Subject: New vanity unit for mid-size bathrooms

Hello,

We sell bathroom furniture to home owners who renovate, and need a wall-hung vanity unit: washbasin, tap, drain parts and storage in one product. We expect to sell 3,000 a year at a middle price. It should look like a slab of oak with a natural front edge.

It hangs on solid brick or concrete. It may be 1,150 mm wide and stand 600 mm out from the wall when closed. Leave 300 mm free above the floor for cleaning, with the basin's rim 800 to 950 mm up. Two fitters must lift it, so no more than 70 kg in all.

People want 25 kg of heavy things and 10 kg of small things in separate places, visible without kneeling. There must be no projecting handles; wherever fingers go in, leave 30 mm of height and 18 mm of depth. Storage must close quietly. Customers will put 30 kg on the top beside a full basin, and sooner or later an 80 kg adult will sit on one end with everything shut.

The room is steamy and the unit gets splashed. The plumbing is already there: a socket for 32 mm pipe on the unit's centre line, 550 mm above the floor but up to 25 mm off in height, and two G3/8 valves, 80 mm apart, 600 mm up, with outlets facing upward 48 mm from the wall. Supply pressure reaches 5 bar. The waste is to have the standard G1 1/4 thread, the trap needs the usual 50 mm water seal, and the tap should use no more than 6 l/min. Anything that moves must stay 15 mm away from the plumbing.

Walls are rarely true, so the fitter must be able to correct the height by 5 mm either way after hanging, and the visible fronts by 1.5 mm.

Regards,
Product manager, bathroom furniture

## Design

**What pulls on the wall**

The unit will weigh about 60 kg, or 589 N. Add 250 N and 100 N of stored things, 300 N on the top and 80 N in the basin, and two wall hooks carry (589 + 730) / 2 = 660 N each.

The load lies ahead of the wall, so it also pulls the hooks outward while the cabinet's lower rear edges press on the wall. Anything that opens forward makes this worse. That speaks against using all of the 600 mm depth, because every kilogram would then hang further out. I settle on a 450 mm carcass under a top of about 500 mm.

The adult on one end is the harder case for a single hook, and I return to it in the check.

**Seeing the contents without kneeling**

Doors are cheaper than drawers. But the cabinet's floor is only about 350 mm above the room's floor, and things at the back of a 450 mm deep cupboard can't be seen from a standing position. Two drawers bring them out and separate heavy from small.

The basin stands on the top. Sunk flush, its 136 mm of height would reach down through the whole level of the upper drawer. On the top, it costs the drawers only the space for the drain.

The trap hangs 240 mm from the wall, in the middle of both drawers. A straight back ahead of it would leave a box only 95 mm deep inside. Instead, each box has a notch 145 mm wide, open to the rear, and keeps 358 mm of inside depth on both sides. The hose nuts come closest to it: 72.5 - 51 = 21 mm, and no less over the whole stroke, because the notch's walls run parallel to the movement.

**Opening without handles**

Push latches would keep the fronts plain, but a hip against the front would open the drawer. I leave a channel between the fronts: 220 mm of lower front, 35 mm of channel, 122 mm of upper front, and 3 mm of gap under the top. The user pulls the lower front by its top edge and the upper one by its bottom edge. A grip rail closes the channel 22 mm behind the fronts.

**Runners and boxes**

Bought concealed runners, 400 mm long with a 300 mm stroke, include springs and a damper for quiet closing. Side-mounted runners cost less, but take about 13 mm on each side of a box, where these need 5 mm, and leave the steel in view and open to splashes.

The lower drawer's boards weigh about 12 kg at 750 kg/m³. With 25 kg inside that makes 37 kg, against a rating of 40 kg a pair. When it is open, half of that load, 181 N, sits about 490 mm ahead of the runner's rear screw. With 320 mm between the end screws, the front one takes 181 × 490 / 320 = 277 N.

The runners set the inside width of the boxes at 42 mm less than the cabinet's 967 mm. The fronts are screwed on through 8 mm holes with 4 mm screws, so they shift 2 mm each way before tightening.

**Hanging and levelling**

A bevelled batten across the back would be cheap and spread the load, but it can't be levelled once the cabinet is on it. Two bought hangers, rated at 130 kg each, raise or lower the cabinet by 6 mm and draw it in by up to 10 mm. Three pegs per hanger carry the weight into the side board.

**A plank that stays flat**

A solid oak top would be the obvious plank. At 0.25 % per 1 % of moisture, a 4 % seasonal swing moves a 500 mm width by 5 mm, and the material is dear for a middle price. I use 30 mm moisture-resistant MDF under 0.5 mm oak-decor PVC foil. Its front edge waves by 28 mm and is bevelled at 35 degrees. Tangent arcs and blended edges let the foil follow, and the profile is open from above for the cutter.

The carcass and boxes are 16 mm MDF, the fronts 18 mm. The sides and fronts carry the same foil on their show faces; other surfaces are sealed with 120 µm of varnish.

**Making 3,000 a year**

Plain boards are sawn and then bored. Boards with grooves, notches, rounded edges or many holes go to the CNC router. Sawn pieces therefore stay rectangles, holes in the sides are blind and all in one face, and inside corners are rounded for the cutter. The foils are vacuum-formed, trimmed and glued on, which asks for rounded edges on the show faces. Fifty-four 8 × 30 mm dowels hold the case and boxes without visible fixings.

The basin, mixer, waste, trap, runners and hangers are bought. None of them earns its own tooling at this volume. The mixer passes 5 l/min and works at up to 6 bar. The trap's inlet tube slides 35 mm each way inside a sleeve, and the sleeve's end, not the tube's, sets the 50 mm seal.

**Order of assembly**

1. Foil the top, sides and fronts; fit the hangers and angles to the sides.
2. Dowel and glue the bottom and four rails between the sides. Screw on the top from below, then fit the runners, which would otherwise cover those screws.
3. Dowel the boxes, slide in and screw their bottoms, then add clips, fronts and bumpers.
4. On site, screw the plates to the wall, hang and level the case, and lock the hooks.
5. Fit waste, mixer and hoses to the basin and bed it on silicone. Raise the trap into place, connect the water, and push in the drawers.

**Check against the brief**

- Width: met, 1,010 of 1,150 mm. Depth: met, 501 of 600 mm. Free floor: met, 330 mm against 300, or 324 mm at the lowest setting. Rim: met, 877 mm, between 800 and 950.
- Mass: met, about 60 of 70 kg. The changes below may add 10 kg at most. The model doesn't have them yet: it still lacks the full-extension runners, the stiffer front rail, the stronger hangers and the drip groove.
- Stored loads: met on the runners' rating, 37 of 40 kg below and about 18 kg above. The sag of the drawer floors, which span 901 mm between runners, and the hold of the runner screws in 16 mm board are to be tested.
- Finger room: met, 22 mm deep and 35 mm high, or 31 mm with both fronts set fully toward each other; 18 and 30 mm are asked for.
- Contents visible without kneeling: missed in part. With a drawer fully open, up to 122 mm of its 358 mm depth stays under the top. Before release, full-extension runners with a 400 mm stroke and the same 40 kg rating must cut that to 122 - 100 = 22 mm, and the view past the edge be checked from standing height. How their middle members run between the rails and clear of the release clips has to be worked out. They also raise the load on a runner's front screw to 181 × 590 / 320 = 334 N, and the pull on each hook with both drawers out to about 840 N.
- Quiet closing: to be tested with full drawers.
- 30 kg on the top: missed on the sum, and to be tested. With the full basin, 468 N at mid-span bends the top alone by about 3.3 mm (FL³/48EI, 470 × 30 mm section, 2.5 GPa, openings ignored). The upper rear rail shares this load, but the front edge has only the 3 mm gap above the upper front. Before release, a stiffer front rail must keep the top off that front, even when the MDF has crept and the front is set 2 mm high. It adds weight and may cost the upper drawer headroom.
- 80 kg on one end: missed. At the very end, the nearer hook takes 824 N from the person and 295 N from the unit, 1,119 N against 1,275 N rated. Full drawers add 175 N and make it 1,294 N, 1.5 % over. The full basin adds 40 N, 30 kg behind the adult up to 300 N, and the unit 49 N more if the changes bring it to the allowed 70 kg: 1,683 N in all. Hangers rated for at least 172 kg each must replace the pair before release, because someone could fall. Their holes in the sides may differ.
- Wall plugs: to be tested. With both drawers out, each hook pulls outward with about 760 N (500 N·m / 0.33 m / 2). The adult on one end is worse: with him or her on the front edge, 500 mm from the wall, and the rest of the load at 250 mm, the nearer hook pulls with about 1,900 N ((824 × 0.5 + 859 × 0.25) / 0.33). If the two plugs behind each plate don't hold this in brick as well as concrete, stronger anchors must replace them before release. Hollow walls need other anchors.
- Clearance to the plumbing: met, 21 mm against 15 with the cabinet centred on the drain. It can slide 8 mm each way on its plates, so the fitter must set it within 6 mm of centre. Drain height: met, 35 mm each way, where the socket and the levelling need 25 + 6 = 31 mm. Water seal: met, 50 mm, with nothing to spare. Drain socket, waste thread and valve connections: met, 32 mm, G1 1/4 and G3/8.
- Flow and pressure: met by the mixer's rating, 5 l/min of the 6 allowed and 6 bar for a supply of 5.
- Height correction: met, 6 mm each way against 5. Fronts: met, 2 mm each way against 1.5.
- Steam and splashes: to be tested. The top has no drip groove, so water can creep along its underside toward the fronts. It must get one, and the wave's trough, now only 2 mm ahead of the fronts, must come forward to make room.
- Oak look: to be judged on a sample. Price: not costed; parts and labour at 3,000 a year have to be added up before release.

One more limit stays open: things can stand only 58 mm high in the upper drawer, under the front rail, and 138 mm in the lower one, under the grip rail, so tall bottles must lie down. I have to ask the product manager whether customers can live with that; if not, the drawers' heights must change.

design.py (build123d, millimetres) builds the pieces and their assembly, and ends with product, the parts list, where each made piece names the folder of its shop programs. Its other words: bodies: what moves as one, the first standing still; joins: how the copies of a body hold; joints: a tree, each at 0 in the pose drawn; holds_by: the pair that keeps a setting, or hand, or load; stops: copies that meet at the end of a range; order: each copy with the way it comes from, and how far; show: about six seconds of the product at work; stands: false if it is held, hung or bolted down; mounted: what a wall, door or bench holds; tube: a soft hose that may be pinched shut; carries: the load of its use; yearly: how many are made in a year; spec: the ratings, loads, sizes and flows of such a product. Part 1 of 2:

FILE: design.py
from math import atan2, degrees, hypot, radians, tan

from build123d import *


# Cabinet. The wall is at y = 0, and heights count from the cabinet's underside.
WIDTH, DEPTH, HEIGHT = 1000, 450, 380
BOARD = 16
FOIL = 0.5  # PVC decor foil over the show face and the edges of the top, the fronts and the sides; their lengths and widths include it
INSIDE = WIDTH - 2 * (BOARD + FOIL)
RAIL_W, REAR_RAIL_W, RAIL_INSET = 80, 130, 16
HANGER_CUT_W, HANGER_CUT_H, PIPE_CUT_W, PIPE_CUT_H, CORNER_R = 40, 74, 200, 48, 8
GRIP_W, GRIP_Z, GRIP_INSET = 60, 200, 20
FRONT_W, FRONT_T, FRONT_R, SIDE_R = 996, 18, 1.5, 1
GRIP_R = 1  # the fronts' rear edges, which the fingers pull on
LOWER_FRONT_H, CHANNEL, UPPER_FRONT_H = 220, 35, 122
UPPER_FRONT_Z = LOWER_FRONT_H + CHANNEL
BUMPER_T, BUMPER_X = 2, (INSIDE + FRONT_W) / 4
FRONT_Y = -DEPTH - BUMPER_T

# Countertop
TOP_W, TOP_D, TOP_T, TOP_R = 1010, 500, 30, 2
WAVE = [(-480, -497), (-400, -491), (-240, -TOP_D), (60, -472), (410, -TOP_D), (480, -497)]  # crests and troughs
TOP_CORNER, NOSE_H, BEVEL, NOSE_R, BROW_R = 8, 7, 35, 10, 15
WASTE_CUT_D, TAP_CUT, TAP_CUT_Y = 100, (120, 60), -108

# Drawer boxes, to the sizes of 400 mm concealed runners, both notched round the trap
BOX_L, BOX_IN, RECESS, STROKE = 390, INSIDE - 42, 13, 300
UPPER_Z, LOWER_Z = 290, 46  # undersides of the bottoms
UPPER_WALL, LOWER_WALL = 52, 116  # heights above the bottoms
UPPER_FIX, LOWER_FIX = 16, 58  # the fronts' screws, above the bottoms
GROOVE_D, PLAY = 6, 0.5
BOX_REAR = FRONT_Y + BOX_L
FLOOR_W, FLOOR_L = BOX_IN + 2 * (GROOVE_D - PLAY), BOX_L - BOARD + GROOVE_D - PLAY
NOTCH_W, NOTCH_Y = 145, -325
NOTCH_L = BOX_REAR - NOTCH_Y + BOARD
SHORT_BACK = (BOX_IN - NOTCH_W) / 2 - BOARD
SHORT_BACK_X = (BOX_IN - SHORT_BACK) / 2
SHORT_BACK_SCREWS, FRONT_SCREWS = (-110, 110), (-405, -135, 135, 405)
FLOOR_SCREWS = [(s * SHORT_BACK_X + x, BOX_REAR - BOARD / 2) for s in (-1, 1) for x in SHORT_BACK_SCREWS] + [(0, NOTCH_Y - BOARD / 2)]

# Holes, as (diameter, depth)
DOWEL_D, DOWEL_L, DOWEL_IN, DOWEL_EDGE = 8, 30, 11, 14
FACE_HOLE, END_HOLE = (DOWEL_D, DOWEL_IN + 1), (DOWEL_D, DOWEL_L - DOWEL_IN + 1)
SYSTEM_HOLE, PIN_HOLE, PEG_HOLE = (5, 12.5), (6, 10), (10, 12)
PILOT, FRONT_PILOT, EDGE_PILOT = (3, 13), (3, 15), (3, 26)
CLEAR_D, SINK_D, ADJUST_D = 4.5, 8, 8  # the fronts adjust by 2 each way
BOTTOM_DOWELS = (33, DEPTH / 2, DEPTH - 33)

# Fittings
STEEL, RUNNING = 1.5, 0.2
RUNNER_L, RUNNER_DROP, TRACK_X, MEMBER_W, MEMBER_H = 400, 28, INSIDE / 2 - 33, 22, 18
RUNNER_HOLES, RUNNER_HOLE_Z = [-DEPTH + 37 + 32 * n for n in (0, 1, 7, 10)], 9  # System 32
MEMBER_Y, LUG_Y, CATCH_Y = FRONT_Y + BOARD + 2, BOX_REAR - 10, FRONT_Y + 80
BARB, BARB_L, BARB_H, CATCH_PLAY, ARM_T, ARM_H, TAB_L = 4, 12, 5, 0.7, 3, 7, 15
CLIP_T, CLIP_L, LIP_H, CLIP_SCREWS = 8, 22, 3, [(TRACK_X - x, FRONT_Y + 30) for x in (26, 48)]
ANGLE_LEG, ANGLE_HOLE, ANGLE_YS = 25, 15, (-130, -335)

# Hangers (a housing, a carrier that slides up and down in it, and a hook that slides in and out of that) and wall plates
HANGER_L, HANGER_H, HANGER_T, HANGER_Y, HANGER_Z = 88, 66, 3, -18, 310  # the flange, from its lower rear corner
HOUSING_L, HOUSING_T, CARRIER_L, CARRIER_H, CARRIER_W, ADJUSTER_D, LUG = 38, 36, 32, 34, 18, 10, 4
CARRIER_Y = HANGER_Y - HOUSING_L / 2
HANGER_PEGS, HANGER_SCREWS = ([(-34 - 32 * i, HANGER_Z + 10 + 32 * k) for i, k in grid]  # System 32; the screws lie where the load lifts the flange
                              for grid in (((0, 0), (0, 1), (1, 1)), ((1, 0), (2, 0), (2, 1))))
HOOK_W, HOOK_H, HOOK_L, HOOK_DROP, HOOK_INSET, HOOK_GAP = 12, 18, 43, 8, 24, 5
LEVELLING, DRAW = 6, 10  # the hangers' screws raise or lower the cabinet so far, and draw it to the wall from so far
CARRIER_Z, LOCK_Z, LOCK_D, LOCK_L = -HOOK_DROP - 3, -HOOK_DROP / 2, 5, 30  # from the top of the plate's lip
PLATE_W, PLATE_T, PLATE_X = 32, 4, INSIDE / 2 - HOOK_INSET  # in line with the hook: the cabinet slides 8 each way
LIP_Y, LIP_Z = -PLATE_T - HOOK_GAP - PLATE_T, 330
WALL_SCREWS, WALL_SLOT, PLATE_END = (-42, 30), (14.6, 8.6), 12  # one below and one above the lip

# Basin, with heights from its foot
BASIN_Y, BASIN_Z = -240, HEIGHT + TOP_T + FOIL
RIM_D, FOOT_D, BASIN_H, RIM_T, BULGE = 422, 360, 136, 12, 3
LEDGE_Y, LEDGE_Z, TAP_Y = 92, 126, 148
TAP_HOLE, WASTE_HOLE, LEDGE_T = 35, 46, 14  # standard tap and waste holes
SHELL, BOWL_Z, SEAT_Z, BOSS_D, BOSS_Z = 10, 32, 27, 86, 2
OVERFLOW_Z, DUCT_Y, DUCT_Z, DUCT_W, DUCT_H, DUCT_WALL, CHAMBER_D = 95, LEDGE_Y + 12, 15, 50, 10, 6, 70

# Mixer, with heights from the ledge
MIXER_D, MIXER_H, CAP_D, LEVER_H, LEVER_L, LEVER_TIP = 46, 99, 44, 34, 95, 24
SPOUT = [(8, 40, 46, 72), (45, 32, 25, 79), (118, 27, 12, 79)]  # reach, width, height, centre height
AERATOR_D, AERATOR_FLATS, AERATOR_Y, AERATOR_Z = 24, 22, -104, 67  # M24 x 1, drawn in one with the body
BUTTON_D, BUTTON_T, BUTTON_Z = 6, 2, 12  # the cap over the lever's grub screw
CARTRIDGE_D, CARTRIDGE_Z, DOME_R, PIVOT_D, STEM = 35, 68, 19, 22, 9
STUD_Y, STUD_L, PORT_X, PORT_Y, PORT_D, PORT_L = -10, 36, 7.5, 6, 10, 8  # M8 stud, M10 x 1 ports
NOSE_D, NOSE_L, O_RING_D, O_RING_T, O_RING_Z = 8.5, 15, 6, 1.5, 12  # the hoses seal in plain bores above the threads
HOSE_L, UNION_D, UNION_L, VALVE_X, VALVE_Y = 245, 16.66, 14, 40, -48  # G3/8 unions, for angle valves 80 apart and 600 above the floor
HOSE_RUN = (VALVE_X - PORT_X, VALVE_Y - BASIN_Y - TAP_Y - PORT_Y)
HOSE_SPREAD, HOSE_TURN = hypot(*HOSE_RUN), degrees(atan2(*HOSE_RUN))
GASKET_T, SQUEEZED = 2, 1.6  # flat rubber seals, free and fitted
UNION_WASHER, UNION_WASHER_Z = (17.5, 7, GASKET_T), -HOSE_L - 4 - GASKET_T  # captive in a recess behind the union's thread
SEAL, SEAL_GROOVE = (43, 39), (44, 37, SQUEEZED)

# Waste and trap
WASTE_D, WASTE_ROOT, WASTE_PITCH, WASTE_L, WASTE_BORE, FLANGE_D, FLANGE_T, NUT_H = 41.9, 38.9, 2.309, 80, 36, 63, 3, 10  # G1 1/4
WASTE_Z = BASIN_Z + SEAT_Z + SQUEEZED
PLUG_SHUT, OVER_TRAVEL, PLUG_SEAL, PLUG_SEAL_Z = 11, 2, (WASTE_BORE + 1, 26, GASKET_T), -5  # the latch catches and lets go in the over-travel
PLUG_LIFT = PLUG_SHUT + OVER_TRAVEL
PIPE_D, PIPE_BORE, SOCKET_D, IN_WALL, OUTLET_Z = 32, 28, 32.4, 40, 220  # for a drain 550 above the floor; the dip tube slides 35 each way
BOTTLE_D, BOTTLE_BORE, WATER_SEAL, NECK_Z, STUB_Y, CUP_Z, CUP_THREAD = 66, 58, 50, 42, 60, -38, 12
SLEEVE_Z = -PIPE_BORE / 2 - WATER_SEAL
DIP_Z, DIP_L, COLLAR_T, UNION_H, UNION_LIP = WASTE_Z - WASTE_L - SQUEEZED, 160, 2, 14, 3
CONE_D, CONE_H, CONE_OUT = 38, 5, 1  # the compression rings and their seats

UP, DOWN = (Align.CENTER, Align.CENTER, Align.MIN), (Align.CENTER, Align.CENTER, Align.MAX)
ON_EDGE = (Align.CENTER, Align.MIN)


def bore(points, hole, facing=(0, 0, 1)):
    """Flat-bottomed holes in the face that looks this way."""
    with Locations([Plane(Vector(p), z_dir=facing).location for p in points]):
        Cylinder(hole[0] / 2, hole[1], align=DOWN, mode=Mode.SUBTRACT)


def pair(width):
    """The two dowels across a strip."""
    return DOWEL_EDGE, width - DOWEL_EDGE


def board(length, width, dowels=(), thick=BOARD, start=0):
    """A board with its worked face at z = 0, bored for dowels in both ends; edges that are only sanded are drawn square"""
    with BuildPart() as p:
        with BuildSketch(), Locations((0, start)):
            Rectangle(length, width, align=ON_EDGE)
        extrude(amount=-thick)
        for y in dowels:
            for s in (-1, 1):
                bore([(s * length / 2, y, -thick / 2)], END_HOLE, (s, 0, 0))
    return p.part


def panel(length, width, thick, r, skin=0):
    """A board with round edges for the foil; with a skin, its outside once it is foiled."""
    with BuildPart() as p:
        add(board(length - 2 * (FOIL - skin), width - 2 * (FOIL - skin), thick=thick + skin, start=FOIL - skin))
        fillet(p.edges().group_by(Axis.Z)[0], r + skin)
    return p.part


def foil(*sizes, trim):
    """It is trimmed so far short of the worked face."""
    with BuildPart() as p:
        add(panel(*sizes, FOIL))
        add(panel(*sizes), mode=Mode.SUBTRACT)
        split(bisect_by=Plane.XY.offset(-trim), keep=Keep.BOTTOM)
    return p.part


SIDE = (DEPTH, HEIGHT + FOIL, BOARD, SIDE_R)  # the top lies on its bare upper edge
UPPER_FRONT, LOWER_FRONT = ((FRONT_W, h, FRONT_T, FRONT_R) for h in (UPPER_FRONT_H, LOWER_FRONT_H))

# What lies between the sides, with the (y, z) of its dowels
REAR_Y = -RAIL_INSET - BOARD / 2
CROSS = {
    "Bottom-1": [(y - DEPTH, BOARD / 2) for y in BOTTOM_DOWELS],
    "Rail-1": [(y - DEPTH, HEIGHT - BOARD / 2) for y in pair(RAIL_W)],
    "Rail-2": [(REAR_Y, BOARD + z) for z in pair(RAIL_W)],
    "Rear rail-1": [(REAR_Y, HEIGHT - REAR_RAIL_W + z) for z in pair(REAR_RAIL_W - HANGER_CUT_H)],
    "Grip rail-1": [(GRIP_INSET + BOARD / 2 - DEPTH, GRIP_Z + z) for z in pair(GRIP_W)],
}


def make_left_side():
    with BuildPart() as p:
        add(Pos(X=-DEPTH / 2) * panel(*SIDE))
        bore([at for places in CROSS.values() for at in places], FACE_HOLE)
        bore([(y, z + RUNNER_HOLE_Z) for y in RUNNER_HOLES for z in (UPPER_Z, LOWER_Z)], SYSTEM_HOLE)
        bore([(y, HEIGHT - ANGLE_HOLE) for y in ANGLE_YS], SYSTEM_HOLE)
        bore(HANGER_PEGS, PEG_HOLE)
        bore(HANGER_SCREWS, SYSTEM_HOLE)
    return p.part


def make_right_side():
    return mirror(make_left_side(), Plane.YZ)


def make_side_foil():
    return split(foil(*SIDE, trim=RUNNING), Plane.XZ.offset(RUNNING - HEIGHT))


def make_bottom():
    return board(INSIDE, DEPTH, BOTTOM_DOWELS)


def make_rail():
    return board(INSIDE, RAIL_W, pair(RAIL_W))


def make_grip_rail():
    return board(INSIDE, GRIP_W, pair(GRIP_W))


def make_rear_rail():
    with BuildPart() as p:
        add(board(INSIDE, REAR_RAIL_W, pair(REAR_RAIL_W - HANGER_CUT_H)))
        with BuildSketch():
            with Locations((-INSIDE / 2, REAR_RAIL_W), (INSIDE / 2, REAR_RAIL_W)):
                RectangleRounded(2 * HANGER_CUT_W, 2 * HANGER_CUT_H, CORNER_R)
            RectangleRounded(PIPE_CUT_W, 2 * PIPE_CUT_H, 3 * CORNER_R)
        extrude(amount=-BOARD, mode=Mode.SUBTRACT)
    return p.part


def wave_line():
    """The top's front edge in plan: two tangent arcs from each crest to the next trough."""
    with BuildLine() as line:
        Line((-TOP_W / 2 - TOP_CORNER, WAVE[0][1]), WAVE[0])
        for a, b in zip(WAVE, WAVE[1:]):
            arc = TangentArc(a, (Vector(a) + Vector(b)) / 2, tangent=(1, 0))
            TangentArc(arc @ 1, b, tangent=arc % 1)
        Line(WAVE[-1], (TOP_W / 2 + TOP_CORNER, WAVE[-1][1]))
    return line.wire()


def edge_waste(skin=0):
    """The section cut away from that edge: x runs into the board, y up from its underside."""
    run = (TOP_T - NOSE_H) * tan(radians(BEVEL))
    with BuildSketch() as s:
        Polygon((0, 0), (TOP_T, 0), (TOP_T, TOP_T), (run, TOP_T), (0, NOSE_H), align=None)
        fillet(s.vertices().sort_by_distance((run, TOP_T))[0], BROW_R)
        fillet(s.vertices().sort_by_distance((0, NOSE_H))[0], NOSE_R)
        offset(amount=skin, kind=Kind.INTERSECTION)
    with BuildSketch() as waste:
        Rectangle(2 * TOP_T, TOP_T + skin, align=ON_EDGE)
        add(s.sketch, mode=Mode.SUBTRACT)
    return waste.sketch


def slab(skin=0):
    """The top's board; with a skin, its outside once it is foiled."""
    path, waste = wave_line(), edge_waste(skin)
    with BuildPart() as p:
        with BuildSketch(), Locations((0, skin - FOIL)):
            Rectangle(TOP_W - 2 * (FOIL - skin), TOP_D + 1, align=(Align.CENTER, Align.MAX))
        extrude(amount=TOP_T + skin)
        fillet(p.faces().sort_by(Axis.Z)[-1].edges(), TOP_R + skin)
        sweep(Plane(path @ 0, (0, 1, 0), (1, 0, 0)) * waste, path, mode=Mode.SUBTRACT)
        for s, (_, y) in ((-1, WAVE[0]), (1, WAVE[-1])):  # the same profile across both corners
            corner = Plane((s * (TOP_W / 2 - TOP_CORNER), y, 0), (-s, 1, 0), (1, s, 0))
            extrude(corner * waste, 2 * TOP_T, both=True, mode=Mode.SUBTRACT)
    return p.part


def openings():
    with BuildSketch() as s:
        with Locations((0, BASIN_Y)):
            Circle(WASTE_CUT_D / 2)
        with Locations((0, TAP_CUT_Y)):
            SlotOverall(*TAP_CUT)
    return s.sketch


def make_countertop():
    with BuildPart() as p:
        add(slab())
        extrude(openings(), TOP_T, mode=Mode.SUBTRACT)
        bore([(s * (INSIDE / 2 - ANGLE_HOLE), y) for s in (-1, 1) for y in ANGLE_YS], SYSTEM_HOLE, (0, 0, -1))
    return p.part


def make_countertop_foil():
    with BuildPart() as p:
        add(slab(FOIL))
        add(slab(), mode=Mode.SUBTRACT)
        extrude(openings(), TOP_T + FOIL, mode=Mode.SUBTRACT)
    return p.part


def front(sizes, screw_z):
    with BuildPart() as p:
        add(panel(*sizes))
        fillet(p.edges().group_by(Axis.Z)[-1], GRIP_R)
        bore([(x, screw_z) for x in FRONT_SCREWS], FRONT_PILOT)
    return p.part


def make_upper_front():
    return front(UPPER_FRONT, UPPER_Z + BOARD + UPPER_FIX - UPPER_FRONT_Z)


def make_lower_front():
    return front(LOWER_FRONT, LOWER_Z + BOARD + LOWER_FIX)


def make_upper_front_foil():
    return foil(*UPPER_FRONT, trim=GRIP_R)


def make_lower_front_foil():
    return foil(*LOWER_FRONT, trim=GRIP_R)


def grooved(length, wall, dowels, places, hole):
    """A wall of a box, grooved for the bottom, whose upper face is at y = 0."""
    with BuildPart() as p:
        add(board(length, wall + BOARD + RECESS, dowels, start=-BOARD - RECESS))
        with BuildSketch(), Locations((0, -BOARD - PLAY)):
            Rectangle(length, BOARD + PLAY, align=ON_EDGE)
        extrude(amount=-GROOVE_D, mode=Mode.SUBTRACT)
        bore(places, hole)
    return p.part


def box_side(wall):
    return grooved(BOX_L, wall, (), [(s * (BOX_L - BOARD) / 2, y) for s in (-1, 1) for y in pair(wall)], FACE_HOLE)


def box_front(wall, fix):
    return grooved(BOX_IN, wall, pair(wall), [(x, fix) for x in FRONT_SCREWS], (ADJUST_D, BOARD))


def box_back(length, wall, screws):
    with BuildPart() as p:
        add(board(length, wall, pair(wall)))
        bore([(x, 0, -BOARD / 2) for x in screws], EDGE_PILOT, (0, -1, 0))
    return p.part


def notch_side(wall):
    with BuildPart() as p:
        add(board(NOTCH_L, wall))
        bore([((BOARD - NOTCH_L) / 2, y) for y in pair(wall)], FACE_HOLE)
        bore([((NOTCH_L - BOARD) / 2, y, -BOARD) for y in pair(wall)], FACE_HOLE, (0, 0, -1))
    return p.part


def make_box_bottom():
    """The same in both boxes; it lies with its underside up."""
    with BuildPart() as p:
        add(board(FLOOR_W, FLOOR_L, start=BOX_REAR - FLOOR_L))
        with BuildSketch(), Locations((0, BOX_REAR)):
            RectangleRounded(NOTCH_W, 2 * (BOX_REAR - NOTCH_Y), CORNER_R)
        extrude(amount=-BOARD, mode=Mode.SUBTRACT)
        with Locations(FLOOR_SCREWS):
            CounterSinkHole(CLEAR_D / 2, SINK_D / 2, counter_sink_angle=90)
        bore([(s * x, y) for s in (-1, 1) for x, y in CLIP_SCREWS], PILOT)
        bore([(s * TRACK_X, BOX_REAR, -BOARD / 2) for s in (-1, 1)], PIN_HOLE, (0, 1, 0))
    return p.part


def make_upper_box_side():
    return box_side(UPPER_WALL)


def make_lower_box_side():
    return box_side(LOWER_WALL)


def make_upper_box_front():
    return box_front(UPPER_WALL, UPPER_FIX)


def make_lower_box_front():
    return box_front(LOWER_WALL, LOWER_FIX)


def make_upper_box_back():
    return box_back(SHORT_BACK, UPPER_WALL, SHORT_BACK_SCREWS)


def make_lower_box_back():
    return box_back(SHORT_BACK, LOWER_WALL, SHORT_BACK_SCREWS)


def make_notch_front():
    return box_back(NOTCH_W, UPPER_WALL, [0])


def make_lower_notch_front():
    return box_back(NOTCH_W, LOWER_WALL, [0])


def make_notch_side():
    return notch_side(UPPER_WALL)


def make_lower_notch_side():
    return notch_side(LOWER_WALL)


def make_runner():
    reach = INSIDE / 2 - TRACK_X
    with BuildPart() as p:
        with BuildSketch(Plane.XZ.offset(DEPTH - 3)), Locations((reach, -RUNNER_DROP)):
            Rectangle(STEEL, 44, align=(Align.MAX, Align.MIN))
            Rectangle(reach + 2, STEEL, align=(Align.MAX, Align.MIN))
        extrude(amount=-RUNNER_L)
        with BuildSketch(Plane.XZ.offset(-MEMBER_Y)), Locations((0, -MEMBER_H / 2)):
            Rectangle(MEMBER_W - 2 * STEEL - RUNNING, MEMBER_H - 2 * STEEL - RUNNING)
            Rectangle(4, RUNNER_DROP - MEMBER_H / 2, align=(Align.CENTER, Align.MAX))
        extrude(amount=MEMBER_Y - BOX_REAR)
        with Locations((0, LUG_Y - STROKE / 2)):  # the lug stops at the end of this slot
            Box(8, STROKE + 8, 7, align=DOWN, mode=Mode.SUBTRACT)
        with Locations((-MEMBER_W / 2, MEMBER_Y)):  # room for the clip's lip and barb
            Box(2 * (BARB + PLAY), CATCH_Y + BARB_L + 2 - MEMBER_Y, CLIP_T + 1, align=(Align.CENTER, Align.MIN, Align.MAX), mode=Mode.SUBTRACT)
        bore([(reach, y, RUNNER_HOLE_Z) for y in RUNNER_HOLES], (6.6, STEEL), (1, 0, 0))
    return p.part

def make_member():
    """The right-hand runner's moving member, with its lug, its rear pin, and a slot and a window for the clip."""
    with BuildPart() as p:
        with BuildSketch(Plane.XZ.offset(-MEMBER_Y)), Locations((0, -MEMBER_H / 2)):
            Rectangle(MEMBER_W, MEMBER_H)
            Rectangle(MEMBER_W - 2 * STEEL, MEMBER_H - 2 * STEEL, mode=Mode.SUBTRACT)
            Rectangle(8, MEMBER_H, align=(Align.CENTER, Align.MAX), mode=Mode.SUBTRACT)
        extrude(amount=MEMBER_Y - BOX_REAR - STEEL)
        with Locations((0, LUG_Y)):
            Box(6, 8, 6, align=DOWN)
        with Locations((0, BOX_REAR + STEEL / 2)):
            Box(12, STEEL, 14, align=UP)
        with BuildSketch(Plane.XZ.offset(-BOX_REAR)), Locations((0, BOARD / 2)):
            Circle((PIN_HOLE[0] - PLAY) / 2)
        extrude(amount=PIN_HOLE[1] - 2)
        chamfer(p.edges().filter_by(GeomType.CIRCLE).sort_by(Axis.Y)[0], 1)
        with BuildSketch(Plane.YZ.offset(-MEMBER_W / 2)):
            for y, length, height in ((MEMBER_Y, CLIP_L, LIP_H), (CATCH_Y, BARB_L, BARB_H)):
                with Locations((y + length / 2, height - CLIP_T)):
                    Rectangle(length + 2 * CATCH_PLAY, height + PLAY, align=(Align.CENTER, Align.MAX))
        extrude(amount=STEEL, mode=Mode.SUBTRACT)
    return p.part

def make_clip():
    """The right-hand release clip: a rigid lip holds the box down; a barb with a lead-in on a spring arm holds it back, until its tab is squeezed."""
    x = -MEMBER_W / 2
    with BuildPart() as p:
        with BuildSketch(), Locations((x - PLAY, MEMBER_Y)):
            RectangleRounded(46, CLIP_L, 1, align=(Align.MAX, Align.MIN))
        extrude(amount=-CLIP_T)
        with BuildSketch(Plane.XY.offset(-CLIP_T)), Locations((x - PLAY, CATCH_Y + BARB_L)):
            Rectangle(ARM_T, CATCH_Y - MEMBER_Y, align=Align.MAX)
            Rectangle(TAB_L, 4, align=Align.MAX)
        extrude(amount=ARM_H)
        with BuildSketch(Plane.XY.offset(-CLIP_T)):
            Polygon((x - PLAY, CATCH_Y), (x + BARB, CATCH_Y), (x + BARB, CATCH_Y + 2), (x - PLAY, CATCH_Y + BARB_L), align=None)
        extrude(amount=BARB_H)
        with Locations((x, MEMBER_Y + CLIP_L / 2, -CLIP_T)):
            Box(2 * BARB, CLIP_L - 2, LIP_H, align=UP)
        with Locations([(x - TRACK_X, y, -CLIP_T) for x, y in CLIP_SCREWS]), Locations(Rot(X=180)):
            CounterSinkHole(CLEAR_D / 2, SINK_D / 2, counter_sink_angle=90)
    return p.part


def adjuster(at):
    """The socket head of an adjusting screw, on a face that looks toward -x; the screw and its gear are inside the hanger"""
    with BuildPart() as p:
        with BuildSketch(Plane(at, z_dir=(-1, 0, 0))):
            Circle(ADJUSTER_D / 2)
            RegularPolygon(2.5, 6, major_radius=False, mode=Mode.SUBTRACT)
        extrude(amount=4)
    return p.part


def make_hanger():
    """The left-hand hanger: three pegs bear the load, three screws hold the flange down, and its own screw sets the carrier's height."""
    with BuildPart() as p:
        for length, thick in ((HANGER_L, HANGER_T), (HOUSING_L, HOUSING_T)):
            with BuildSketch(), Locations((HANGER_Y, HANGER_Z)):
                RectangleRounded(length, HANGER_H, 3, align=(Align.MAX, Align.MIN))
            extrude(amount=thick)
        with Locations((CARRIER_Y, LIP_Z + CARRIER_Z + CARRIER_H / 2, HOOK_INSET)):  # the carrier's guide, and windows for the hook and the screws
            Box(CARRIER_L + RUNNING, CARRIER_H + 2 * LEVELLING, CARRIER_W + RUNNING, mode=Mode.SUBTRACT)
            Box(HOUSING_L, CARRIER_H + 2 * LEVELLING, HOOK_W + 1, mode=Mode.SUBTRACT)
        with Locations(HANGER_PEGS):
            Cylinder((PEG_HOLE[0] - RUNNING) / 2, PEG_HOLE[1] - 1, align=DOWN)
        with Locations([(y, z, HANGER_T) for y, z in HANGER_SCREWS]):
            CounterBoreHole(3.3, 5, HANGER_T - STEEL)
        add(adjuster((HANGER_Y - HOUSING_L, HANGER_Z + HANGER_H - 9, HOOK_INSET)))
    return p.part


def make_hook_carrier():
    """It lies like the hook, and its screw draws the hook in."""
    with BuildPart() as p:
        with BuildSketch(Plane.YZ.offset(CARRIER_Y)):
            with Locations((0, CARRIER_Z)):
                Rectangle(CARRIER_W, CARRIER_H, align=ON_EDGE)
            with Locations((0, HOOK_H / 2 - HOOK_DROP)):
                Rectangle(HOOK_W + RUNNING, HOOK_H + RUNNING, mode=Mode.SUBTRACT)
        extrude(amount=CARRIER_L / 2, both=True)
        with Locations((LUG + DRAW - HOOK_L, 0, HOOK_H - HOOK_DROP)):  # the hook's lug stops at the end of this groove
            Box(CARRIER_L, LUG + 1, LUG + 1, align=(Align.MAX, Align.CENTER, Align.CENTER), mode=Mode.SUBTRACT)
        add(adjuster((CARRIER_Y - CARRIER_L / 2, 0, CARRIER_Z + CARRIER_H - 6)))
    return p.part


def make_hook():
    """About the top of the plate's lip, with the wall at x = 0. Its nose has a lead-in, and a set screw locks it on the lip."""
    back, front, top = LIP_Y + PLATE_T, LIP_Y - 1, HOOK_H - HOOK_DROP
    with BuildPart() as p:
        with BuildSketch(Plane.XZ):
            Polygon((-HOOK_L, -HOOK_DROP), (front, -HOOK_DROP), (front, 0), (back, 0), (back, 2 - HOOK_DROP), (back + 2, -HOOK_DROP),
                    (-PLATE_T - PLAY, -HOOK_DROP), (-PLATE_T - PLAY, top), (-HOOK_L, top), align=None)
        extrude(amount=HOOK_W / 2, both=True)
        with Locations((LUG / 2 - HOOK_L, 0, top)):
            Box(LUG, LUG, LUG)
        bore([(-HOOK_L, 0, LOCK_Z)], (LOCK_D, HOOK_L + front), (-1, 0, 0))
    return p.part


def make_wall_plate():
    low, high, root = WALL_SCREWS[0] - PLATE_END, WALL_SCREWS[1] + PLATE_END, -HOOK_DROP - 2
    with BuildPart() as p:
        with BuildSketch(Plane.YZ):
            Polygon((0, low), (0, high), (-PLATE_T, high), (-PLATE_T, root), (LIP_Y + PLATE_T, root), (LIP_Y + PLATE_T, 0), (LIP_Y, 0),
                    (LIP_Y, root - PLATE_T), (-PLATE_T, root + LIP_Y), (-PLATE_T, low), align=None)
        extrude(amount=PLATE_W / 2, both=True)
        with BuildSketch(Plane.XZ), Locations([(0, z) for z in WALL_SCREWS]):
            SlotOverall(*WALL_SLOT)
        extrude(amount=PLATE_T, mode=Mode.SUBTRACT)
    return p.part


def make_angle():
    with BuildPart() as p:
        with BuildSketch(Plane.XZ) as s:
            Rectangle(ANGLE_LEG, STEEL, align=(Align.MIN, Align.MAX))
            Rectangle(STEEL, ANGLE_LEG, align=(Align.MIN, Align.MAX))
            fillet(s.vertices().sort_by_distance((STEEL, -STEEL))[0], STEEL)
            fillet(s.vertices().sort_by_distance((0, 0))[0], 2 * STEEL)
        extrude(amount=10, both=True)
        bore([(ANGLE_HOLE, 0)], (6.6, STEEL))
        bore([(0, 0, -ANGLE_HOLE)], (6.6, STEEL), (-1, 0, 0))
    return p.part


def basin_outside(inset=0):
    rim, foot = RIM_D / 2 - inset, FOOT_D / 2 - inset
    with BuildPart() as p:
        with BuildSketch(Plane.XZ):
            with BuildLine():
                Polyline((rim, BASIN_H), (0, BASIN_H), (0, 0), (foot, 0))
                ThreePointArc((foot, 0), ((rim + foot) / 2 + BULGE, BASIN_H / 2), (rim, BASIN_H))
            make_face()
        revolve()
    return p.part


def bowl(wall=0):
    """The room for the water, behind which the tap's ledge stands; with a wall, the underside of its skin."""
    rim, foot, floor = RIM_D / 2 + wall, FOOT_D / 2 + wall, BOWL_Z - wall
    y, z = LEDGE_Y + wall, LEDGE_Z - (LEDGE_T if wall else 0)
    with BuildPart() as p:
        with BuildSketch(Plane.XZ) as s:
            Polygon((0, floor), (40, floor), (foot - 2, floor + 8), (rim - RIM_T, BASIN_H), (0, BASIN_H), align=None)
            fillet(s.vertices().sort_by_distance((foot, floor))[0], 45 + wall)
        revolve()
        with BuildSketch(Plane.YZ) as s:
            Polygon((y - 20, 0), (rim, 0), (rim, z), (y, z), align=None)
            fillet(s.vertices().sort_by_distance((y, z))[0], 14 - wall)
        extrude(amount=rim, both=True, mode=Mode.SUBTRACT)
        if not wall:
            fillet(p.edges().sort_by_distance((0, rim, z - 10))[0], 4)
    return p.part


def overflow(wall=0):
    """The channel from the slot under the ledge to the chamber round the waste"""
    with BuildPart() as p:
        with BuildLine(Plane.YZ):
            FilletPolyline((0, DUCT_Z), (DUCT_Y, DUCT_Z), (DUCT_Y, OVERFLOW_Z), (LEDGE_Y - 20, OVERFLOW_Z), radius=DUCT_H + 2)
        with BuildSketch(Plane.XZ), Locations((0, DUCT_Z)):
            SlotOverall(DUCT_W + 2 * wall, DUCT_H + 2 * wall)
        sweep()
    return p.part


def make_basin():
    """A slip-cast shell, open underneath."""
    with BuildPart() as hollow:
        add(basin_outside(SHELL))
        add([bowl(SHELL), overflow(DUCT_WALL)], mode=Mode.SUBTRACT)
        with Locations((0, 0, BOSS_Z)):
            Cylinder(BOSS_D / 2, BOWL_Z, align=UP, mode=Mode.SUBTRACT)
    with BuildPart() as p:
        add(basin_outside())
        add(bowl(), mode=Mode.SUBTRACT)
        fillet(p.edges().group_by(Axis.Z)[-1] + p.edges().group_by(Axis.Z)[0], 5)
        add([hollow.part, overflow()], mode=Mode.SUBTRACT)
        bore([(0, TAP_Y, LEDGE_Z)], (TAP_HOLE, LEDGE_T))
        with Locations((0, 0, BOWL_Z)):
            CounterBoreHole(WASTE_HOLE / 2, FLANGE_D / 2 + 1, BOWL_Z - SEAT_Z)
        with Locations((0, 0, DUCT_Z)):
            Cylinder(CHAMBER_D / 2, DUCT_H + 1, mode=Mode.SUBTRACT)
    return p.part


def make_mixer_body():
    with BuildPart() as p:
        Cylinder(MIXER_D / 2, MIXER_H, align=UP)
        fillet(p.edges().sort_by(Axis.Z)[-1], 1.5)
        for reach, width, height, z in SPOUT:
            with BuildSketch(Plane.XZ.offset(reach)) as s:
                with Locations((0, z)):
                    Rectangle(width, height)
                fillet(s.vertices().group_by(Axis.Y)[0], 0.4 * min(width, height + 6))
                fillet(s.vertices().group_by(Axis.Y)[-1], 3)
        loft()
        with Locations((0, AERATOR_Y, AERATOR_Z)):
            Cylinder(AERATOR_D / 2, 14, align=UP)
            with GridLocations(1, AERATOR_FLATS + 2, 1, 2):  # spanner flats
                Box(AERATOR_D, 2, 3, align=UP, mode=Mode.SUBTRACT)
        with Locations((0, STUD_Y)):
            Cylinder(4, STUD_L, align=DOWN)
        # Cartridge seat, hot and cold bores, and the way from the seat to the aerator
        bore([(0, 0, MIXER_H)], (CARTRIDGE_D, MIXER_H - CARTRIDGE_Z))
        for hole in ((PORT_D, PORT_L + 1), (NOSE_D, NOSE_L + 2), (7, CARTRIDGE_Z)):
            bore([(-PORT_X, PORT_Y), (PORT_X, PORT_Y)], hole, (0, 0, -1))
        with BuildLine(Plane.YZ):
            FilletPolyline((-8, CARTRIDGE_Z), (-8, 56), (-45, 80), (AERATOR_Y, 80), (AERATOR_Y, AERATOR_Z), radius=5)
        with BuildSketch(Plane.XY.offset(CARTRIDGE_Z)), Locations((0, -8)):
            Circle(3)
        sweep(mode=Mode.SUBTRACT)
        bore([(0, AERATOR_Y, AERATOR_Z)], (AERATOR_D - 5, 2), (0, 0, -1))
        add(ring(*SEAL_GROOVE), mode=Mode.SUBTRACT)
    return p.part


def make_cartridge():
    """The cartridge under its dome collar; the ceramic discs are inside it"""
    with BuildPart() as p:
        Sphere(DOME_R, arc_size1=0, align=UP)
        Cylinder(CARTRIDGE_D / 2, MIXER_H - CARTRIDGE_Z, align=DOWN)
        bore([(0, 0, DOME_R)], (PIVOT_D, DOME_R + 12))
    return p.part


def make_cartridge_pivot():
    with BuildPart() as p:
        Cylinder((PIVOT_D - 0.1) / 2, 24)
        with Locations((0, 0, -8)):
            Box(STEM + 0.1, PIVOT_D, 20, align=UP, mode=Mode.SUBTRACT)
        Cylinder(1.95, 16, rotation=(0, 90, 0))
    return p.part


def make_mixer_lever():
    """Cap, blade and stem, about the pivot."""
    r = CAP_D / 2
    with BuildPart() as p:
        with BuildSketch() as s:
            with BuildLine():
                arc = CenterArc((0, 0), r, -6, 192)
                Polyline(arc @ 1, (-LEVER_TIP / 2, -LEVER_L), (LEVER_TIP / 2, -LEVER_L), arc @ 0)
            make_face()
            fillet(s.vertices().group_by(Axis.Y)[0], 6)
        extrude(amount=LEVER_H + 1)
        split(bisect_by=Plane(Pos(0, r, LEVER_H) * Rot(X=4)), keep=Keep.BOTTOM)
        fillet(p.faces().sort_by(Axis.Z)[-1].edges(), 2.5)
        with BuildSketch(Plane.YZ) as s:  # hollow under the blade
            Polygon((r + 0.1, 0), (LEVER_L + 5, 0), (LEVER_L + 5, LEVER_H - 12), (r + 0.1, LEVER_H - 13), align=None)
            fillet(s.vertices().sort_by_distance((r, LEVER_H))[0], 12)
        revolve(mode=Mode.SUBTRACT)
        split(bisect_by=Plane.XY.offset(1))
        split(bisect_by=Plane(Pos(Z=0.5) * Rot(X=20)))  # the skirt is relieved behind for the lift
        Sphere(DOME_R + 0.5, mode=Mode.SUBTRACT)
        with Locations((0, 0, -4)):
            Box(STEM, STEM, DOME_R + 6, align=UP)
        Cylinder(2, STEM, rotation=(0, 90, 0), mode=Mode.SUBTRACT)
        bore([(0, -r - BUTTON_T - 1, BUTTON_Z)], (BUTTON_D, 2 * BUTTON_T), (0, -1, 0))
    return p.part


def ring(outer, inner, height):
    with BuildPart() as p:
        Cylinder(outer / 2, height, align=UP)
        Hole(inner / 2)
    return p.part


def make_mixer_seal():
    return ring(*SEAL, GASKET_T)


def make_horseshoe():
    with BuildPart() as p:
        add(ring(MIXER_D, 1, GASKET_T))
        with BuildSketch():
            with Locations((0, -1)):
                RectangleRounded(28, 30, 5, align=ON_EDGE)
            with Locations((0, STUD_Y)):
                Circle(4.25)
        extrude(amount=GASKET_T, mode=Mode.SUBTRACT)
    return p.part


def make_hose():
    """A rubber hose in a stainless braid, as it lies when connected; its brass spigot and union nut are drawn in one with it"""
    with BuildPart() as p:
        with BuildLine(Plane.XZ):
            FilletPolyline((0, 0), (0, -165), (HOSE_SPREAD, 18 - HOSE_L), (HOSE_SPREAD, -HOSE_L), radius=40)
        with BuildSketch():
            Circle(6)
            Circle(3.5, mode=Mode.SUBTRACT)
        sweep()
        add([ring(PORT_D, 4.5, PORT_L), ring(NOSE_D - RUNNING, 4.5, NOSE_L)])
        add(Pos(Z=O_RING_Z - 1) * ring(PORT_D, O_RING_D, 2), mode=Mode.SUBTRACT)
        add(Pos(HOSE_SPREAD, 0, -HOSE_L - UNION_L) * nut(19, 7, UNION_L))
        bore([(HOSE_SPREAD, 0, -HOSE_L - UNION_L)], (UNION_D, UNION_L - 4), (0, 0, -1))
        add(Pos(HOSE_SPREAD, 0, UNION_WASHER_Z) * ring(*UNION_WASHER), mode=Mode.SUBTRACT)
    return p.part


def make_o_ring():
    with BuildPart() as p:
        Torus((O_RING_D + O_RING_T) / 2, O_RING_T / 2)
    return p.part


def make_waste():
    with BuildPart() as p:
        Cylinder(FLANGE_D / 2, FLANGE_T, align=UP)
        Cylinder(WASTE_D / 2, WASTE_L, align=DOWN)
        with Locations((0, 0, FLANGE_T)):
            CounterSinkHole(WASTE_BORE / 2, WASTE_BORE / 2 + 1, counter_sink_angle=90)
        with BuildSketch(Plane.XZ), Locations((0, DUCT_Z - SEAT_Z - SQUEEZED)):  # two overflow slots
            RectangleRounded(DUCT_W / 2, DUCT_H, 2)
        extrude(amount=WASTE_D, both=True, mode=Mode.SUBTRACT)
        with Locations((0, 0, -40)):  # the spring latch on its bridge
            Box(WASTE_D - 4, 4, 5, align=UP)
            Cylinder(7, 34, align=UP)
        bore([(0, 0, FLANGE_T)], (8, 36))
    return p.part


def make_waste_plug():
    """The cap, with a grooved boss for the seal that slides into the waste's bore."""
    with BuildPart() as p:
        Cylinder(FLANGE_D / 2, 5, align=UP)
        fillet(p.edges().sort_by(Axis.Z)[-1], 4)
        Cylinder(WASTE_BORE / 2 - 3, 1.5 - PLUG_SEAL_Z, align=DOWN)
        Cylinder(3.95, 35, align=DOWN)
        add(Pos(Z=PLUG_SEAL_Z) * ring(*PLUG_SEAL), mode=Mode.SUBTRACT)
    return p.part


def cone_ring(large, small, inner, height):
    with BuildPart() as p:
        Cone(large / 2, small / 2, height, align=UP)
        Hole(inner / 2)
    return p.part


def make_waste_cone():
    """The seal under the basin: the nut drives its cone into the hole, and its bore fills the thread to the root."""
    with BuildPart() as p:
        add(cone_ring(WASTE_HOLE + 1, WASTE_HOLE - 2, WASTE_ROOT, CONE_H))
        add(Pos(Z=-2 * GASKET_T) * ring(FLANGE_D, WASTE_ROOT, 2 * GASKET_T))
    return p.part


def make_dip_tube():
    with BuildPart() as p:
        Cylinder(WASTE_ROOT / 2, COLLAR_T, align=DOWN)
        Cylinder(PIPE_D / 2, DIP_L, align=DOWN)
        Hole(PIPE_BORE / 2)
    return p.part


TRAP_MOUTHS = (Plane.XY.offset(NECK_Z).location, Plane((0, STUB_Y, 0), z_dir=(0, 1, 0)).location)


def make_trap():
    """The bottle's body, about the outlet's axis. The dip tube slides in its sleeve, which keeps the water seal at any setting."""
    shoulder = WASTE_D / 2 + 4
    with BuildPart() as p:
        with Locations((0, 0, CUP_Z)):
            Cylinder(BOTTLE_D / 2, shoulder - CUP_Z, align=UP)
        with Locations(TRAP_MOUTHS):
            Cylinder(WASTE_D / 2, NECK_Z, align=DOWN)
        bore([(0, 0, shoulder - 4)], (BOTTLE_BORE, shoulder - CUP_Z))
        bore([(0, STUB_Y)], (PIPE_BORE, STUB_Y), (0, 1, 0))
        bore([(0, STUB_Y)], (SOCKET_D, STUB_Y - BOTTLE_D / 2), (0, 1, 0))
        with Locations((0, 0, SLEEVE_Z)):
            Cylinder(SOCKET_D / 2 + 2, shoulder - SLEEVE_Z, align=UP)
        bore([(0, 0, NECK_Z)], (SOCKET_D, NECK_Z - SLEEVE_Z))
        with Locations(TRAP_MOUTHS):
            Cone(SOCKET_D / 2, CONE_D / 2, CONE_H, align=DOWN, mode=Mode.SUBTRACT)
    return p.part


def make_trap_cup():
    """It screws off for cleaning; its seal's seat is at z = 0."""
    depth = CUP_Z - SLEEVE_Z + 10
    with BuildPart() as p:
        with Locations((0, 0, CUP_THREAD)):
            Cylinder(BOTTLE_D / 2 + 4, CUP_THREAD + 3, align=DOWN)
        Cylinder(BOTTLE_BORE / 2 + 3, depth + 3, align=DOWN)
        with Locations((0, 0, CUP_THREAD)):
            CounterBoreHole(BOTTLE_BORE / 2, BOTTLE_D / 2, CUP_THREAD, depth + CUP_THREAD)
    return p.part


def make_trap_nut():
    """A ribbed hand nut, whose lip bears at z = 0."""
    with BuildPart() as p:
        with BuildSketch(Plane.XY.offset(-UNION_LIP)):
            Circle(WASTE_D / 2 + 3)
            with PolarLocations(WASTE_D / 2 + 3, 8):
                Circle(1.5)
        extrude(amount=UNION_H + UNION_LIP)
        with Locations((0, 0, UNION_H)):
            CounterBoreHole(SOCKET_D / 2, WASTE_D / 2, UNION_H)
    return p.part


def make_trap_ring():
    return cone_ring(CONE_D + 2, SOCKET_D + 1, PIPE_D - 0.6, CONE_H + CONE_OUT)


def nut(flats, thread, height):
    with BuildPart() as p:
        with BuildSketch():
            RegularPolygon(flats / 2, 6, major_radius=False)
            Circle(thread / 2, mode=Mode.SUBTRACT)
        extrude(amount=height)
    return p.part


def screw(d, length, head=None, point=1.2):
    """A wood screw: countersunk, or with a flat-bearing head of (diameter, height)."""
    r = d / 2
    top = [(r, 0), (head[0] / 2, 0), (head[0] / 2, head[1] / 2), (r, head[1]), (0, head[1])] if head else [(r, -r), (d, 0), (0, 0)]
    with BuildPart() as p:
        with BuildSketch(Plane.XZ):
            Polygon((0, -length), (0.15, -length), (r, point * d - length), *top, align=None)
        revolve()
    return p.part


def make_lock_screw():
    with BuildPart() as p:
        Cylinder(LOCK_D / 2, LOCK_L, align=DOWN)
        with BuildSketch():
            RegularPolygon(LOCK_D / 4, 6, major_radius=False)
        extrude(amount=-3, mode=Mode.SUBTRACT)
    return p.part


def make_dowel():
    with BuildPart() as p:
        with Locations((0, 0, -DOWEL_IN)):
            Cylinder((DOWEL_D - 0.05) / 2, DOWEL_L, align=UP)
        chamfer(p.edges().filter_by(GeomType.CIRCLE), 0.8)
    return p.part


def make_bumper():
    with BuildPart() as p:
        Cone(4.2, 5, BUMPER_T, align=DOWN)
    return p.part


# A board's worked face, or a screw's head, looks right, left, forward, back or down.
RIGHT, LEFT, FORWARD = Plane.YZ.location, Rot(Z=180) * Plane.YZ.location, Plane.XZ.location
BACK, UNDER = Rot(Z=180) * FORWARD, Rot(Y=180)
SIDES = ((-1, RIGHT), (1, LEFT))
BOXES = (("Upper", "Notch", UPPER_Z + BOARD, UPPER_WALL), ("Lower", "Lower notch", LOWER_Z + BOARD, LOWER_WALL))
LEVELS = (UPPER_Z, LOWER_Z)
TAP, OUTLET = Pos(0, BASIN_Y + TAP_Y, BASIN_Z + LEDGE_Z), Pos(0, BASIN_Y, OUTLET_Z)
HOSES = [TAP * Pos(s * PORT_X, PORT_Y) * Rot(Z=90 - s * HOSE_TURN) for s in (-1, 1)]
SLIP_JOINTS = [OUTLET * mouth * Pos(Z=CONE_OUT) * UNDER for mouth in TRAP_MOUTHS]

# Each dowel: its place, the copy bored in its face, and the copy bored in its end
DOWELS = []

for n, side, (s, inward) in zip((1, 2), ("Left side-1", "Right side-1"), SIDES):
    DOWELS += [(Pos(s * INSIDE / 2, y, z) * inward, side, cross) for cross, places in CROSS.items() for y, z in places]
    for box, notch, floor, wall in BOXES:
        for z in (floor + h for h in pair(wall)):
            DOWELS += [(Pos(s * BOX_IN / 2, FRONT_Y + BOARD / 2, z) * inward, f"{box} box side-{n}", f"{box} box front-1"),
                       (Pos(s * BOX_IN / 2, BOX_REAR - BOARD / 2, z) * inward, f"{box} box side-{n}", f"{box} box back-{n}"),
                       (Pos(s * NOTCH_W / 2, NOTCH_Y - BOARD / 2, z) * inward, f"{notch} side-{n}", f"{notch} front-1"),
                       (Pos(s * (NOTCH_W / 2 + BOARD), BOX_REAR - BOARD / 2, z) * inward * UNDER, f"{notch} side-{n}", f"{box} box back-{n}")]

if __name__ == "__main__":
    rail, box_bottom, dowel, angle, horseshoe = make_rail(), make_box_bottom(), make_dowel(), make_angle(), make_horseshoe()

    runner, member, clip, hanger = make_runner(), make_member(), make_clip(), make_hanger()
    euro_screw = screw(6.3, 13, (9, 2), point=0.15)
    assembly = Compound(children=[
        Pos(-INSIDE / 2, 0) * RIGHT * make_left_side(),  # Left side
        Pos(INSIDE / 2, 0) * LEFT * make_right_side(),  # Right side
        *[Pos(s * INSIDE / 2, -DEPTH / 2) * inward * make_side_foil() for s, inward in SIDES],  # Side foil
        Pos(0, -DEPTH, BOARD) * make_bottom(),  # Bottom
        Pos(0, -DEPTH, HEIGHT) * rail,  # Rail-1
        Pos(0, -RAIL_INSET, BOARD) * BACK * rail,  # Rail-2
        Pos(0, -RAIL_INSET, HEIGHT - REAR_RAIL_W) * BACK * make_rear_rail(),  # Rear rail
        Pos(0, GRIP_INSET - DEPTH, GRIP_Z) * FORWARD * make_grip_rail(),  # Grip rail
        Pos(Z=HEIGHT) * make_countertop(),  # Countertop
        Pos(Z=HEIGHT) * make_countertop_foil(),  # Countertop foil
        Pos(0, FRONT_Y, UPPER_FRONT_Z) * BACK * make_upper_front(),  # Upper front
        Pos(0, FRONT_Y, UPPER_FRONT_Z) * BACK * make_upper_front_foil(),  # Upper front foil
        *[Pos(s * BOX_IN / 2, FRONT_Y + BOX_L / 2, UPPER_Z + BOARD) * inward * make_upper_box_side() for s, inward in SIDES],  # Upper box side
        Pos(0, FRONT_Y + BOARD, UPPER_Z + BOARD) * BACK * make_upper_box_front(),  # Upper box front
        *[Pos(s * SHORT_BACK_X, BOX_REAR, UPPER_Z + BOARD) * BACK * make_upper_box_back() for s in (-1, 1)],  # Upper box back
        Pos(0, NOTCH_Y, UPPER_Z + BOARD) * BACK * make_notch_front(),  # Notch front
        Pos(-NOTCH_W / 2, BOX_REAR - NOTCH_L / 2, UPPER_Z + BOARD) * RIGHT * make_notch_side(),  # Notch side-1
        Pos(NOTCH_W / 2, BOX_REAR - NOTCH_L / 2, UPPER_Z + BOARD + UPPER_WALL) * UNDER * RIGHT * make_notch_side(),  # Notch side-2
        Pos(Z=UPPER_Z) * UNDER * box_bottom,  # Upper box bottom
        Pos(0, FRONT_Y) * BACK * make_lower_front(),  # Lower front
        Pos(0, FRONT_Y) * BACK * make_lower_front_foil(),  # Lower front foil
        *[Pos(s * BOX_IN / 2, FRONT_Y + BOX_L / 2, LOWER_Z + BOARD) * inward * make_lower_box_side() for s, inward in SIDES],  # Lower box side
        Pos(0, FRONT_Y + BOARD, LOWER_Z + BOARD) * BACK * make_lower_box_front(),  # Lower box front
        *[Pos(s * SHORT_BACK_X, BOX_REAR, LOWER_Z + BOARD) * BACK * make_lower_box_back() for s in (-1, 1)],  # Lower box back
        Pos(0, NOTCH_Y, LOWER_Z + BOARD) * BACK * make_lower_notch_front(),  # Lower notch front
        Pos(-NOTCH_W / 2, BOX_REAR - NOTCH_L / 2, LOWER_Z + BOARD) * RIGHT * make_lower_notch_side(),  # Lower notch side-1
        Pos(NOTCH_W / 2, BOX_REAR - NOTCH_L / 2, LOWER_Z + BOARD + LOWER_WALL) * UNDER * RIGHT * make_lower_notch_side(),  # Lower notch side-2
        Pos(Z=LOWER_Z) * UNDER * box_bottom,  # Lower box bottom
        *[place * dowel for place, _, _ in DOWELS],  # Dowel
        *[Pos(-TRACK_X, 0, z) * mirror(runner, Plane.YZ) for z in LEVELS],  # Left runner
        *[Pos(-TRACK_X, 0, z) * mirror(member, Plane.YZ) for z in LEVELS],  # Left runner member
        *[Pos(-TRACK_X, 0, z) * mirror(clip, Plane.YZ) for z in LEVELS],  # Left clip
        *[Pos(TRACK_X, 0, z) * runner for z in LEVELS],  # Right runner
        *[Pos(TRACK_X, 0, z) * member for z in LEVELS],  # Right runner member
        *[Pos(TRACK_X, 0, z) * clip for z in LEVELS],  # Right clip
        Pos(-INSIDE / 2, 0) * RIGHT * hanger,  # Left hanger
        Pos(INSIDE / 2, 0) * LEFT * mirror(hanger, Plane.YZ),  # Right hanger
        *[Pos(s * PLATE_X, 0, LIP_Z) * Rot(Z=90) * make_hook_carrier() for s in (-1, 1)],  # Hook carrier
        *[Pos(s * PLATE_X, 0, LIP_Z) * Rot(Z=90) * make_hook() for s in (-1, 1)],  # Hook
        *[Pos(s * PLATE_X, LIP_Y - LOCK_L, LIP_Z + LOCK_Z) * FORWARD * make_lock_screw() for s in (-1, 1)],  # Lock screw
        *[Pos(s * PLATE_X, 0, LIP_Z) * make_wall_plate() for s in (-1, 1)],  # Wall plate
        *[Pos(s * INSIDE / 2, y, HEIGHT) * Rot(Z=90 + 90 * s) * angle for s in (-1, 1) for y in ANGLE_YS],  # Angle
        *[Pos(s * BUMPER_X, FRONT_Y, z + wall / 2) * FORWARD * make_bumper() for *_, z, wall in BOXES for s in (-1, 1)],  # Bumper
        *[Pos(s * (INSIDE / 2 - STEEL), y, z + RUNNER_HOLE_Z) * inward * euro_screw for s, inward in SIDES for z in LEVELS for y in RUNNER_HOLES],  # Runner screw
        *[Pos(s * (INSIDE / 2 - STEEL), y, HEIGHT - ANGLE_HOLE) * inward * euro_screw for s, inward in SIDES for y in ANGLE_YS],  # Angle screw
        *[Pos(s * (INSIDE / 2 - ANGLE_HOLE), y, HEIGHT - STEEL) * UNDER * euro_screw for s in (-1, 1) for y in ANGLE_YS],  # Angle screw
        *[Pos(s * (INSIDE / 2 - STEEL), y, z) * inward * euro_screw for s, inward in SIDES for y, z in HANGER_SCREWS],  # Hanger screw
        *[Pos(s * PLATE_X, -PLATE_T, LIP_Z + z) * FORWARD * screw(8, 80, (15, 5)) for s in (-1, 1) for z in WALL_SCREWS],  # Wall screw
        *[Pos(x, y, z) * UNDER * screw(4, 40) for z in LEVELS for x, y in FLOOR_SCREWS],  # Bottom screw
        *[Pos(s * x, y, z - CLIP_T) * UNDER * screw(4, 20) for z in LEVELS for s in (-1, 1) for x, y in CLIP_SCREWS],  # Clip screw
        *[Pos(x, FRONT_Y + BOARD, z + BOARD + fix) * BACK * screw(4, 30, (14, 3)) for z, fix in zip(LEVELS, (UPPER_FIX, LOWER_FIX)) for x in FRONT_SCREWS],  # Front screw
        Pos(0, BASIN_Y, BASIN_Z) * make_basin(),  # Basin
        TAP * make_mixer_body(),  # Mixer body
        TAP * make_mixer_seal(),  # Mixer seal
        TAP * Pos(Z=MIXER_H) * make_cartridge(),  # Cartridge
        TAP * Pos(Z=MIXER_H) * make_cartridge_pivot(),  # Cartridge pivot
        TAP * Pos(Z=MIXER_H) * make_mixer_lever(),  # Mixer lever
        TAP * Pos(0, BUTTON_T - 1 - CAP_D / 2, MIXER_H + BUTTON_Z) * FORWARD * Cylinder(BUTTON_D / 2, BUTTON_T, align=UP),  # Lever cap
        TAP * Pos(Z=-LEDGE_T - GASKET_T) * horseshoe,  # Horseshoe pad
        TAP * Pos(Z=-LEDGE_T - 2 * GASKET_T) * horseshoe,  # Horseshoe plate
        TAP * Pos(0, STUD_Y, -LEDGE_T - 2 * GASKET_T) * UNDER * nut(13, 8, 6.8),  # Mixer nut
        *[place * make_hose() for place in HOSES],  # Hose
        *[place * Pos(Z=O_RING_Z) * make_o_ring() for place in HOSES],  # Hose O-ring
        *[place * Pos(HOSE_SPREAD, 0, UNION_WASHER_Z) * ring(*UNION_WASHER) for place in HOSES],  # Hose washer
        Pos(0, BASIN_Y, WASTE_Z) * make_waste(),  # Waste
        Pos(0, BASIN_Y, WASTE_Z + FLANGE_T + PLUG_LIFT) * make_waste_plug(),  # Waste plug
        Pos(0, BASIN_Y, WASTE_Z + FLANGE_T + PLUG_LIFT + PLUG_SEAL_Z) * ring(*PLUG_SEAL),  # Plug seal
        Pos(0, BASIN_Y, BASIN_Z + SEAT_Z) * ring(FLANGE_D, 42, GASKET_T),  # Waste gasket
        Pos(0, BASIN_Y, BASIN_Z + BOSS_Z) * make_waste_cone(),  # Waste cone
        Pos(0, BASIN_Y, BASIN_Z + BOSS_Z - 2 * SQUEEZED) * UNDER * nut(56, WASTE_D, NUT_H),  # Waste nut
        Pos(0, BASIN_Y, DIP_Z) * ring(41, 30, GASKET_T),  # Trap washer
        Pos(0, BASIN_Y, DIP_Z) * make_dip_tube(),  # Dip tube
        OUTLET * make_trap(),  # Trap
        OUTLET * Pos(Z=CUP_Z - SQUEEZED) * make_trap_cup(),  # Trap cup
        OUTLET * Pos(Z=CUP_Z - SQUEEZED) * ring(BOTTLE_D - 1, BOTTLE_BORE, GASKET_T),  # Cup seal
        *[place * make_trap_nut() for place in (*SLIP_JOINTS, Pos(0, BASIN_Y, DIP_Z - COLLAR_T))],  # Trap nut
        *[place * make_trap_ring() for place in SLIP_JOINTS],  # Trap ring
        Pos(0, IN_WALL, OUTLET_Z) * FORWARD * ring(PIPE_D, PIPE_BORE, IN_WALL - BASIN_Y - BOTTLE_D / 2 - 3),  # Wall pipe
        Pos(Z=OUTLET_Z) * FORWARD * cone_ring(66, 52, PIPE_D, 10),  # Wall cover
    ])


def copies(name, first, last):
    return [f"{name}-{n}" for n in range(first, last + 1)]


def put(names, way, travel=60):
    return {"put": [names] if isinstance(names, str) else names, "from": way, "travel": travel}
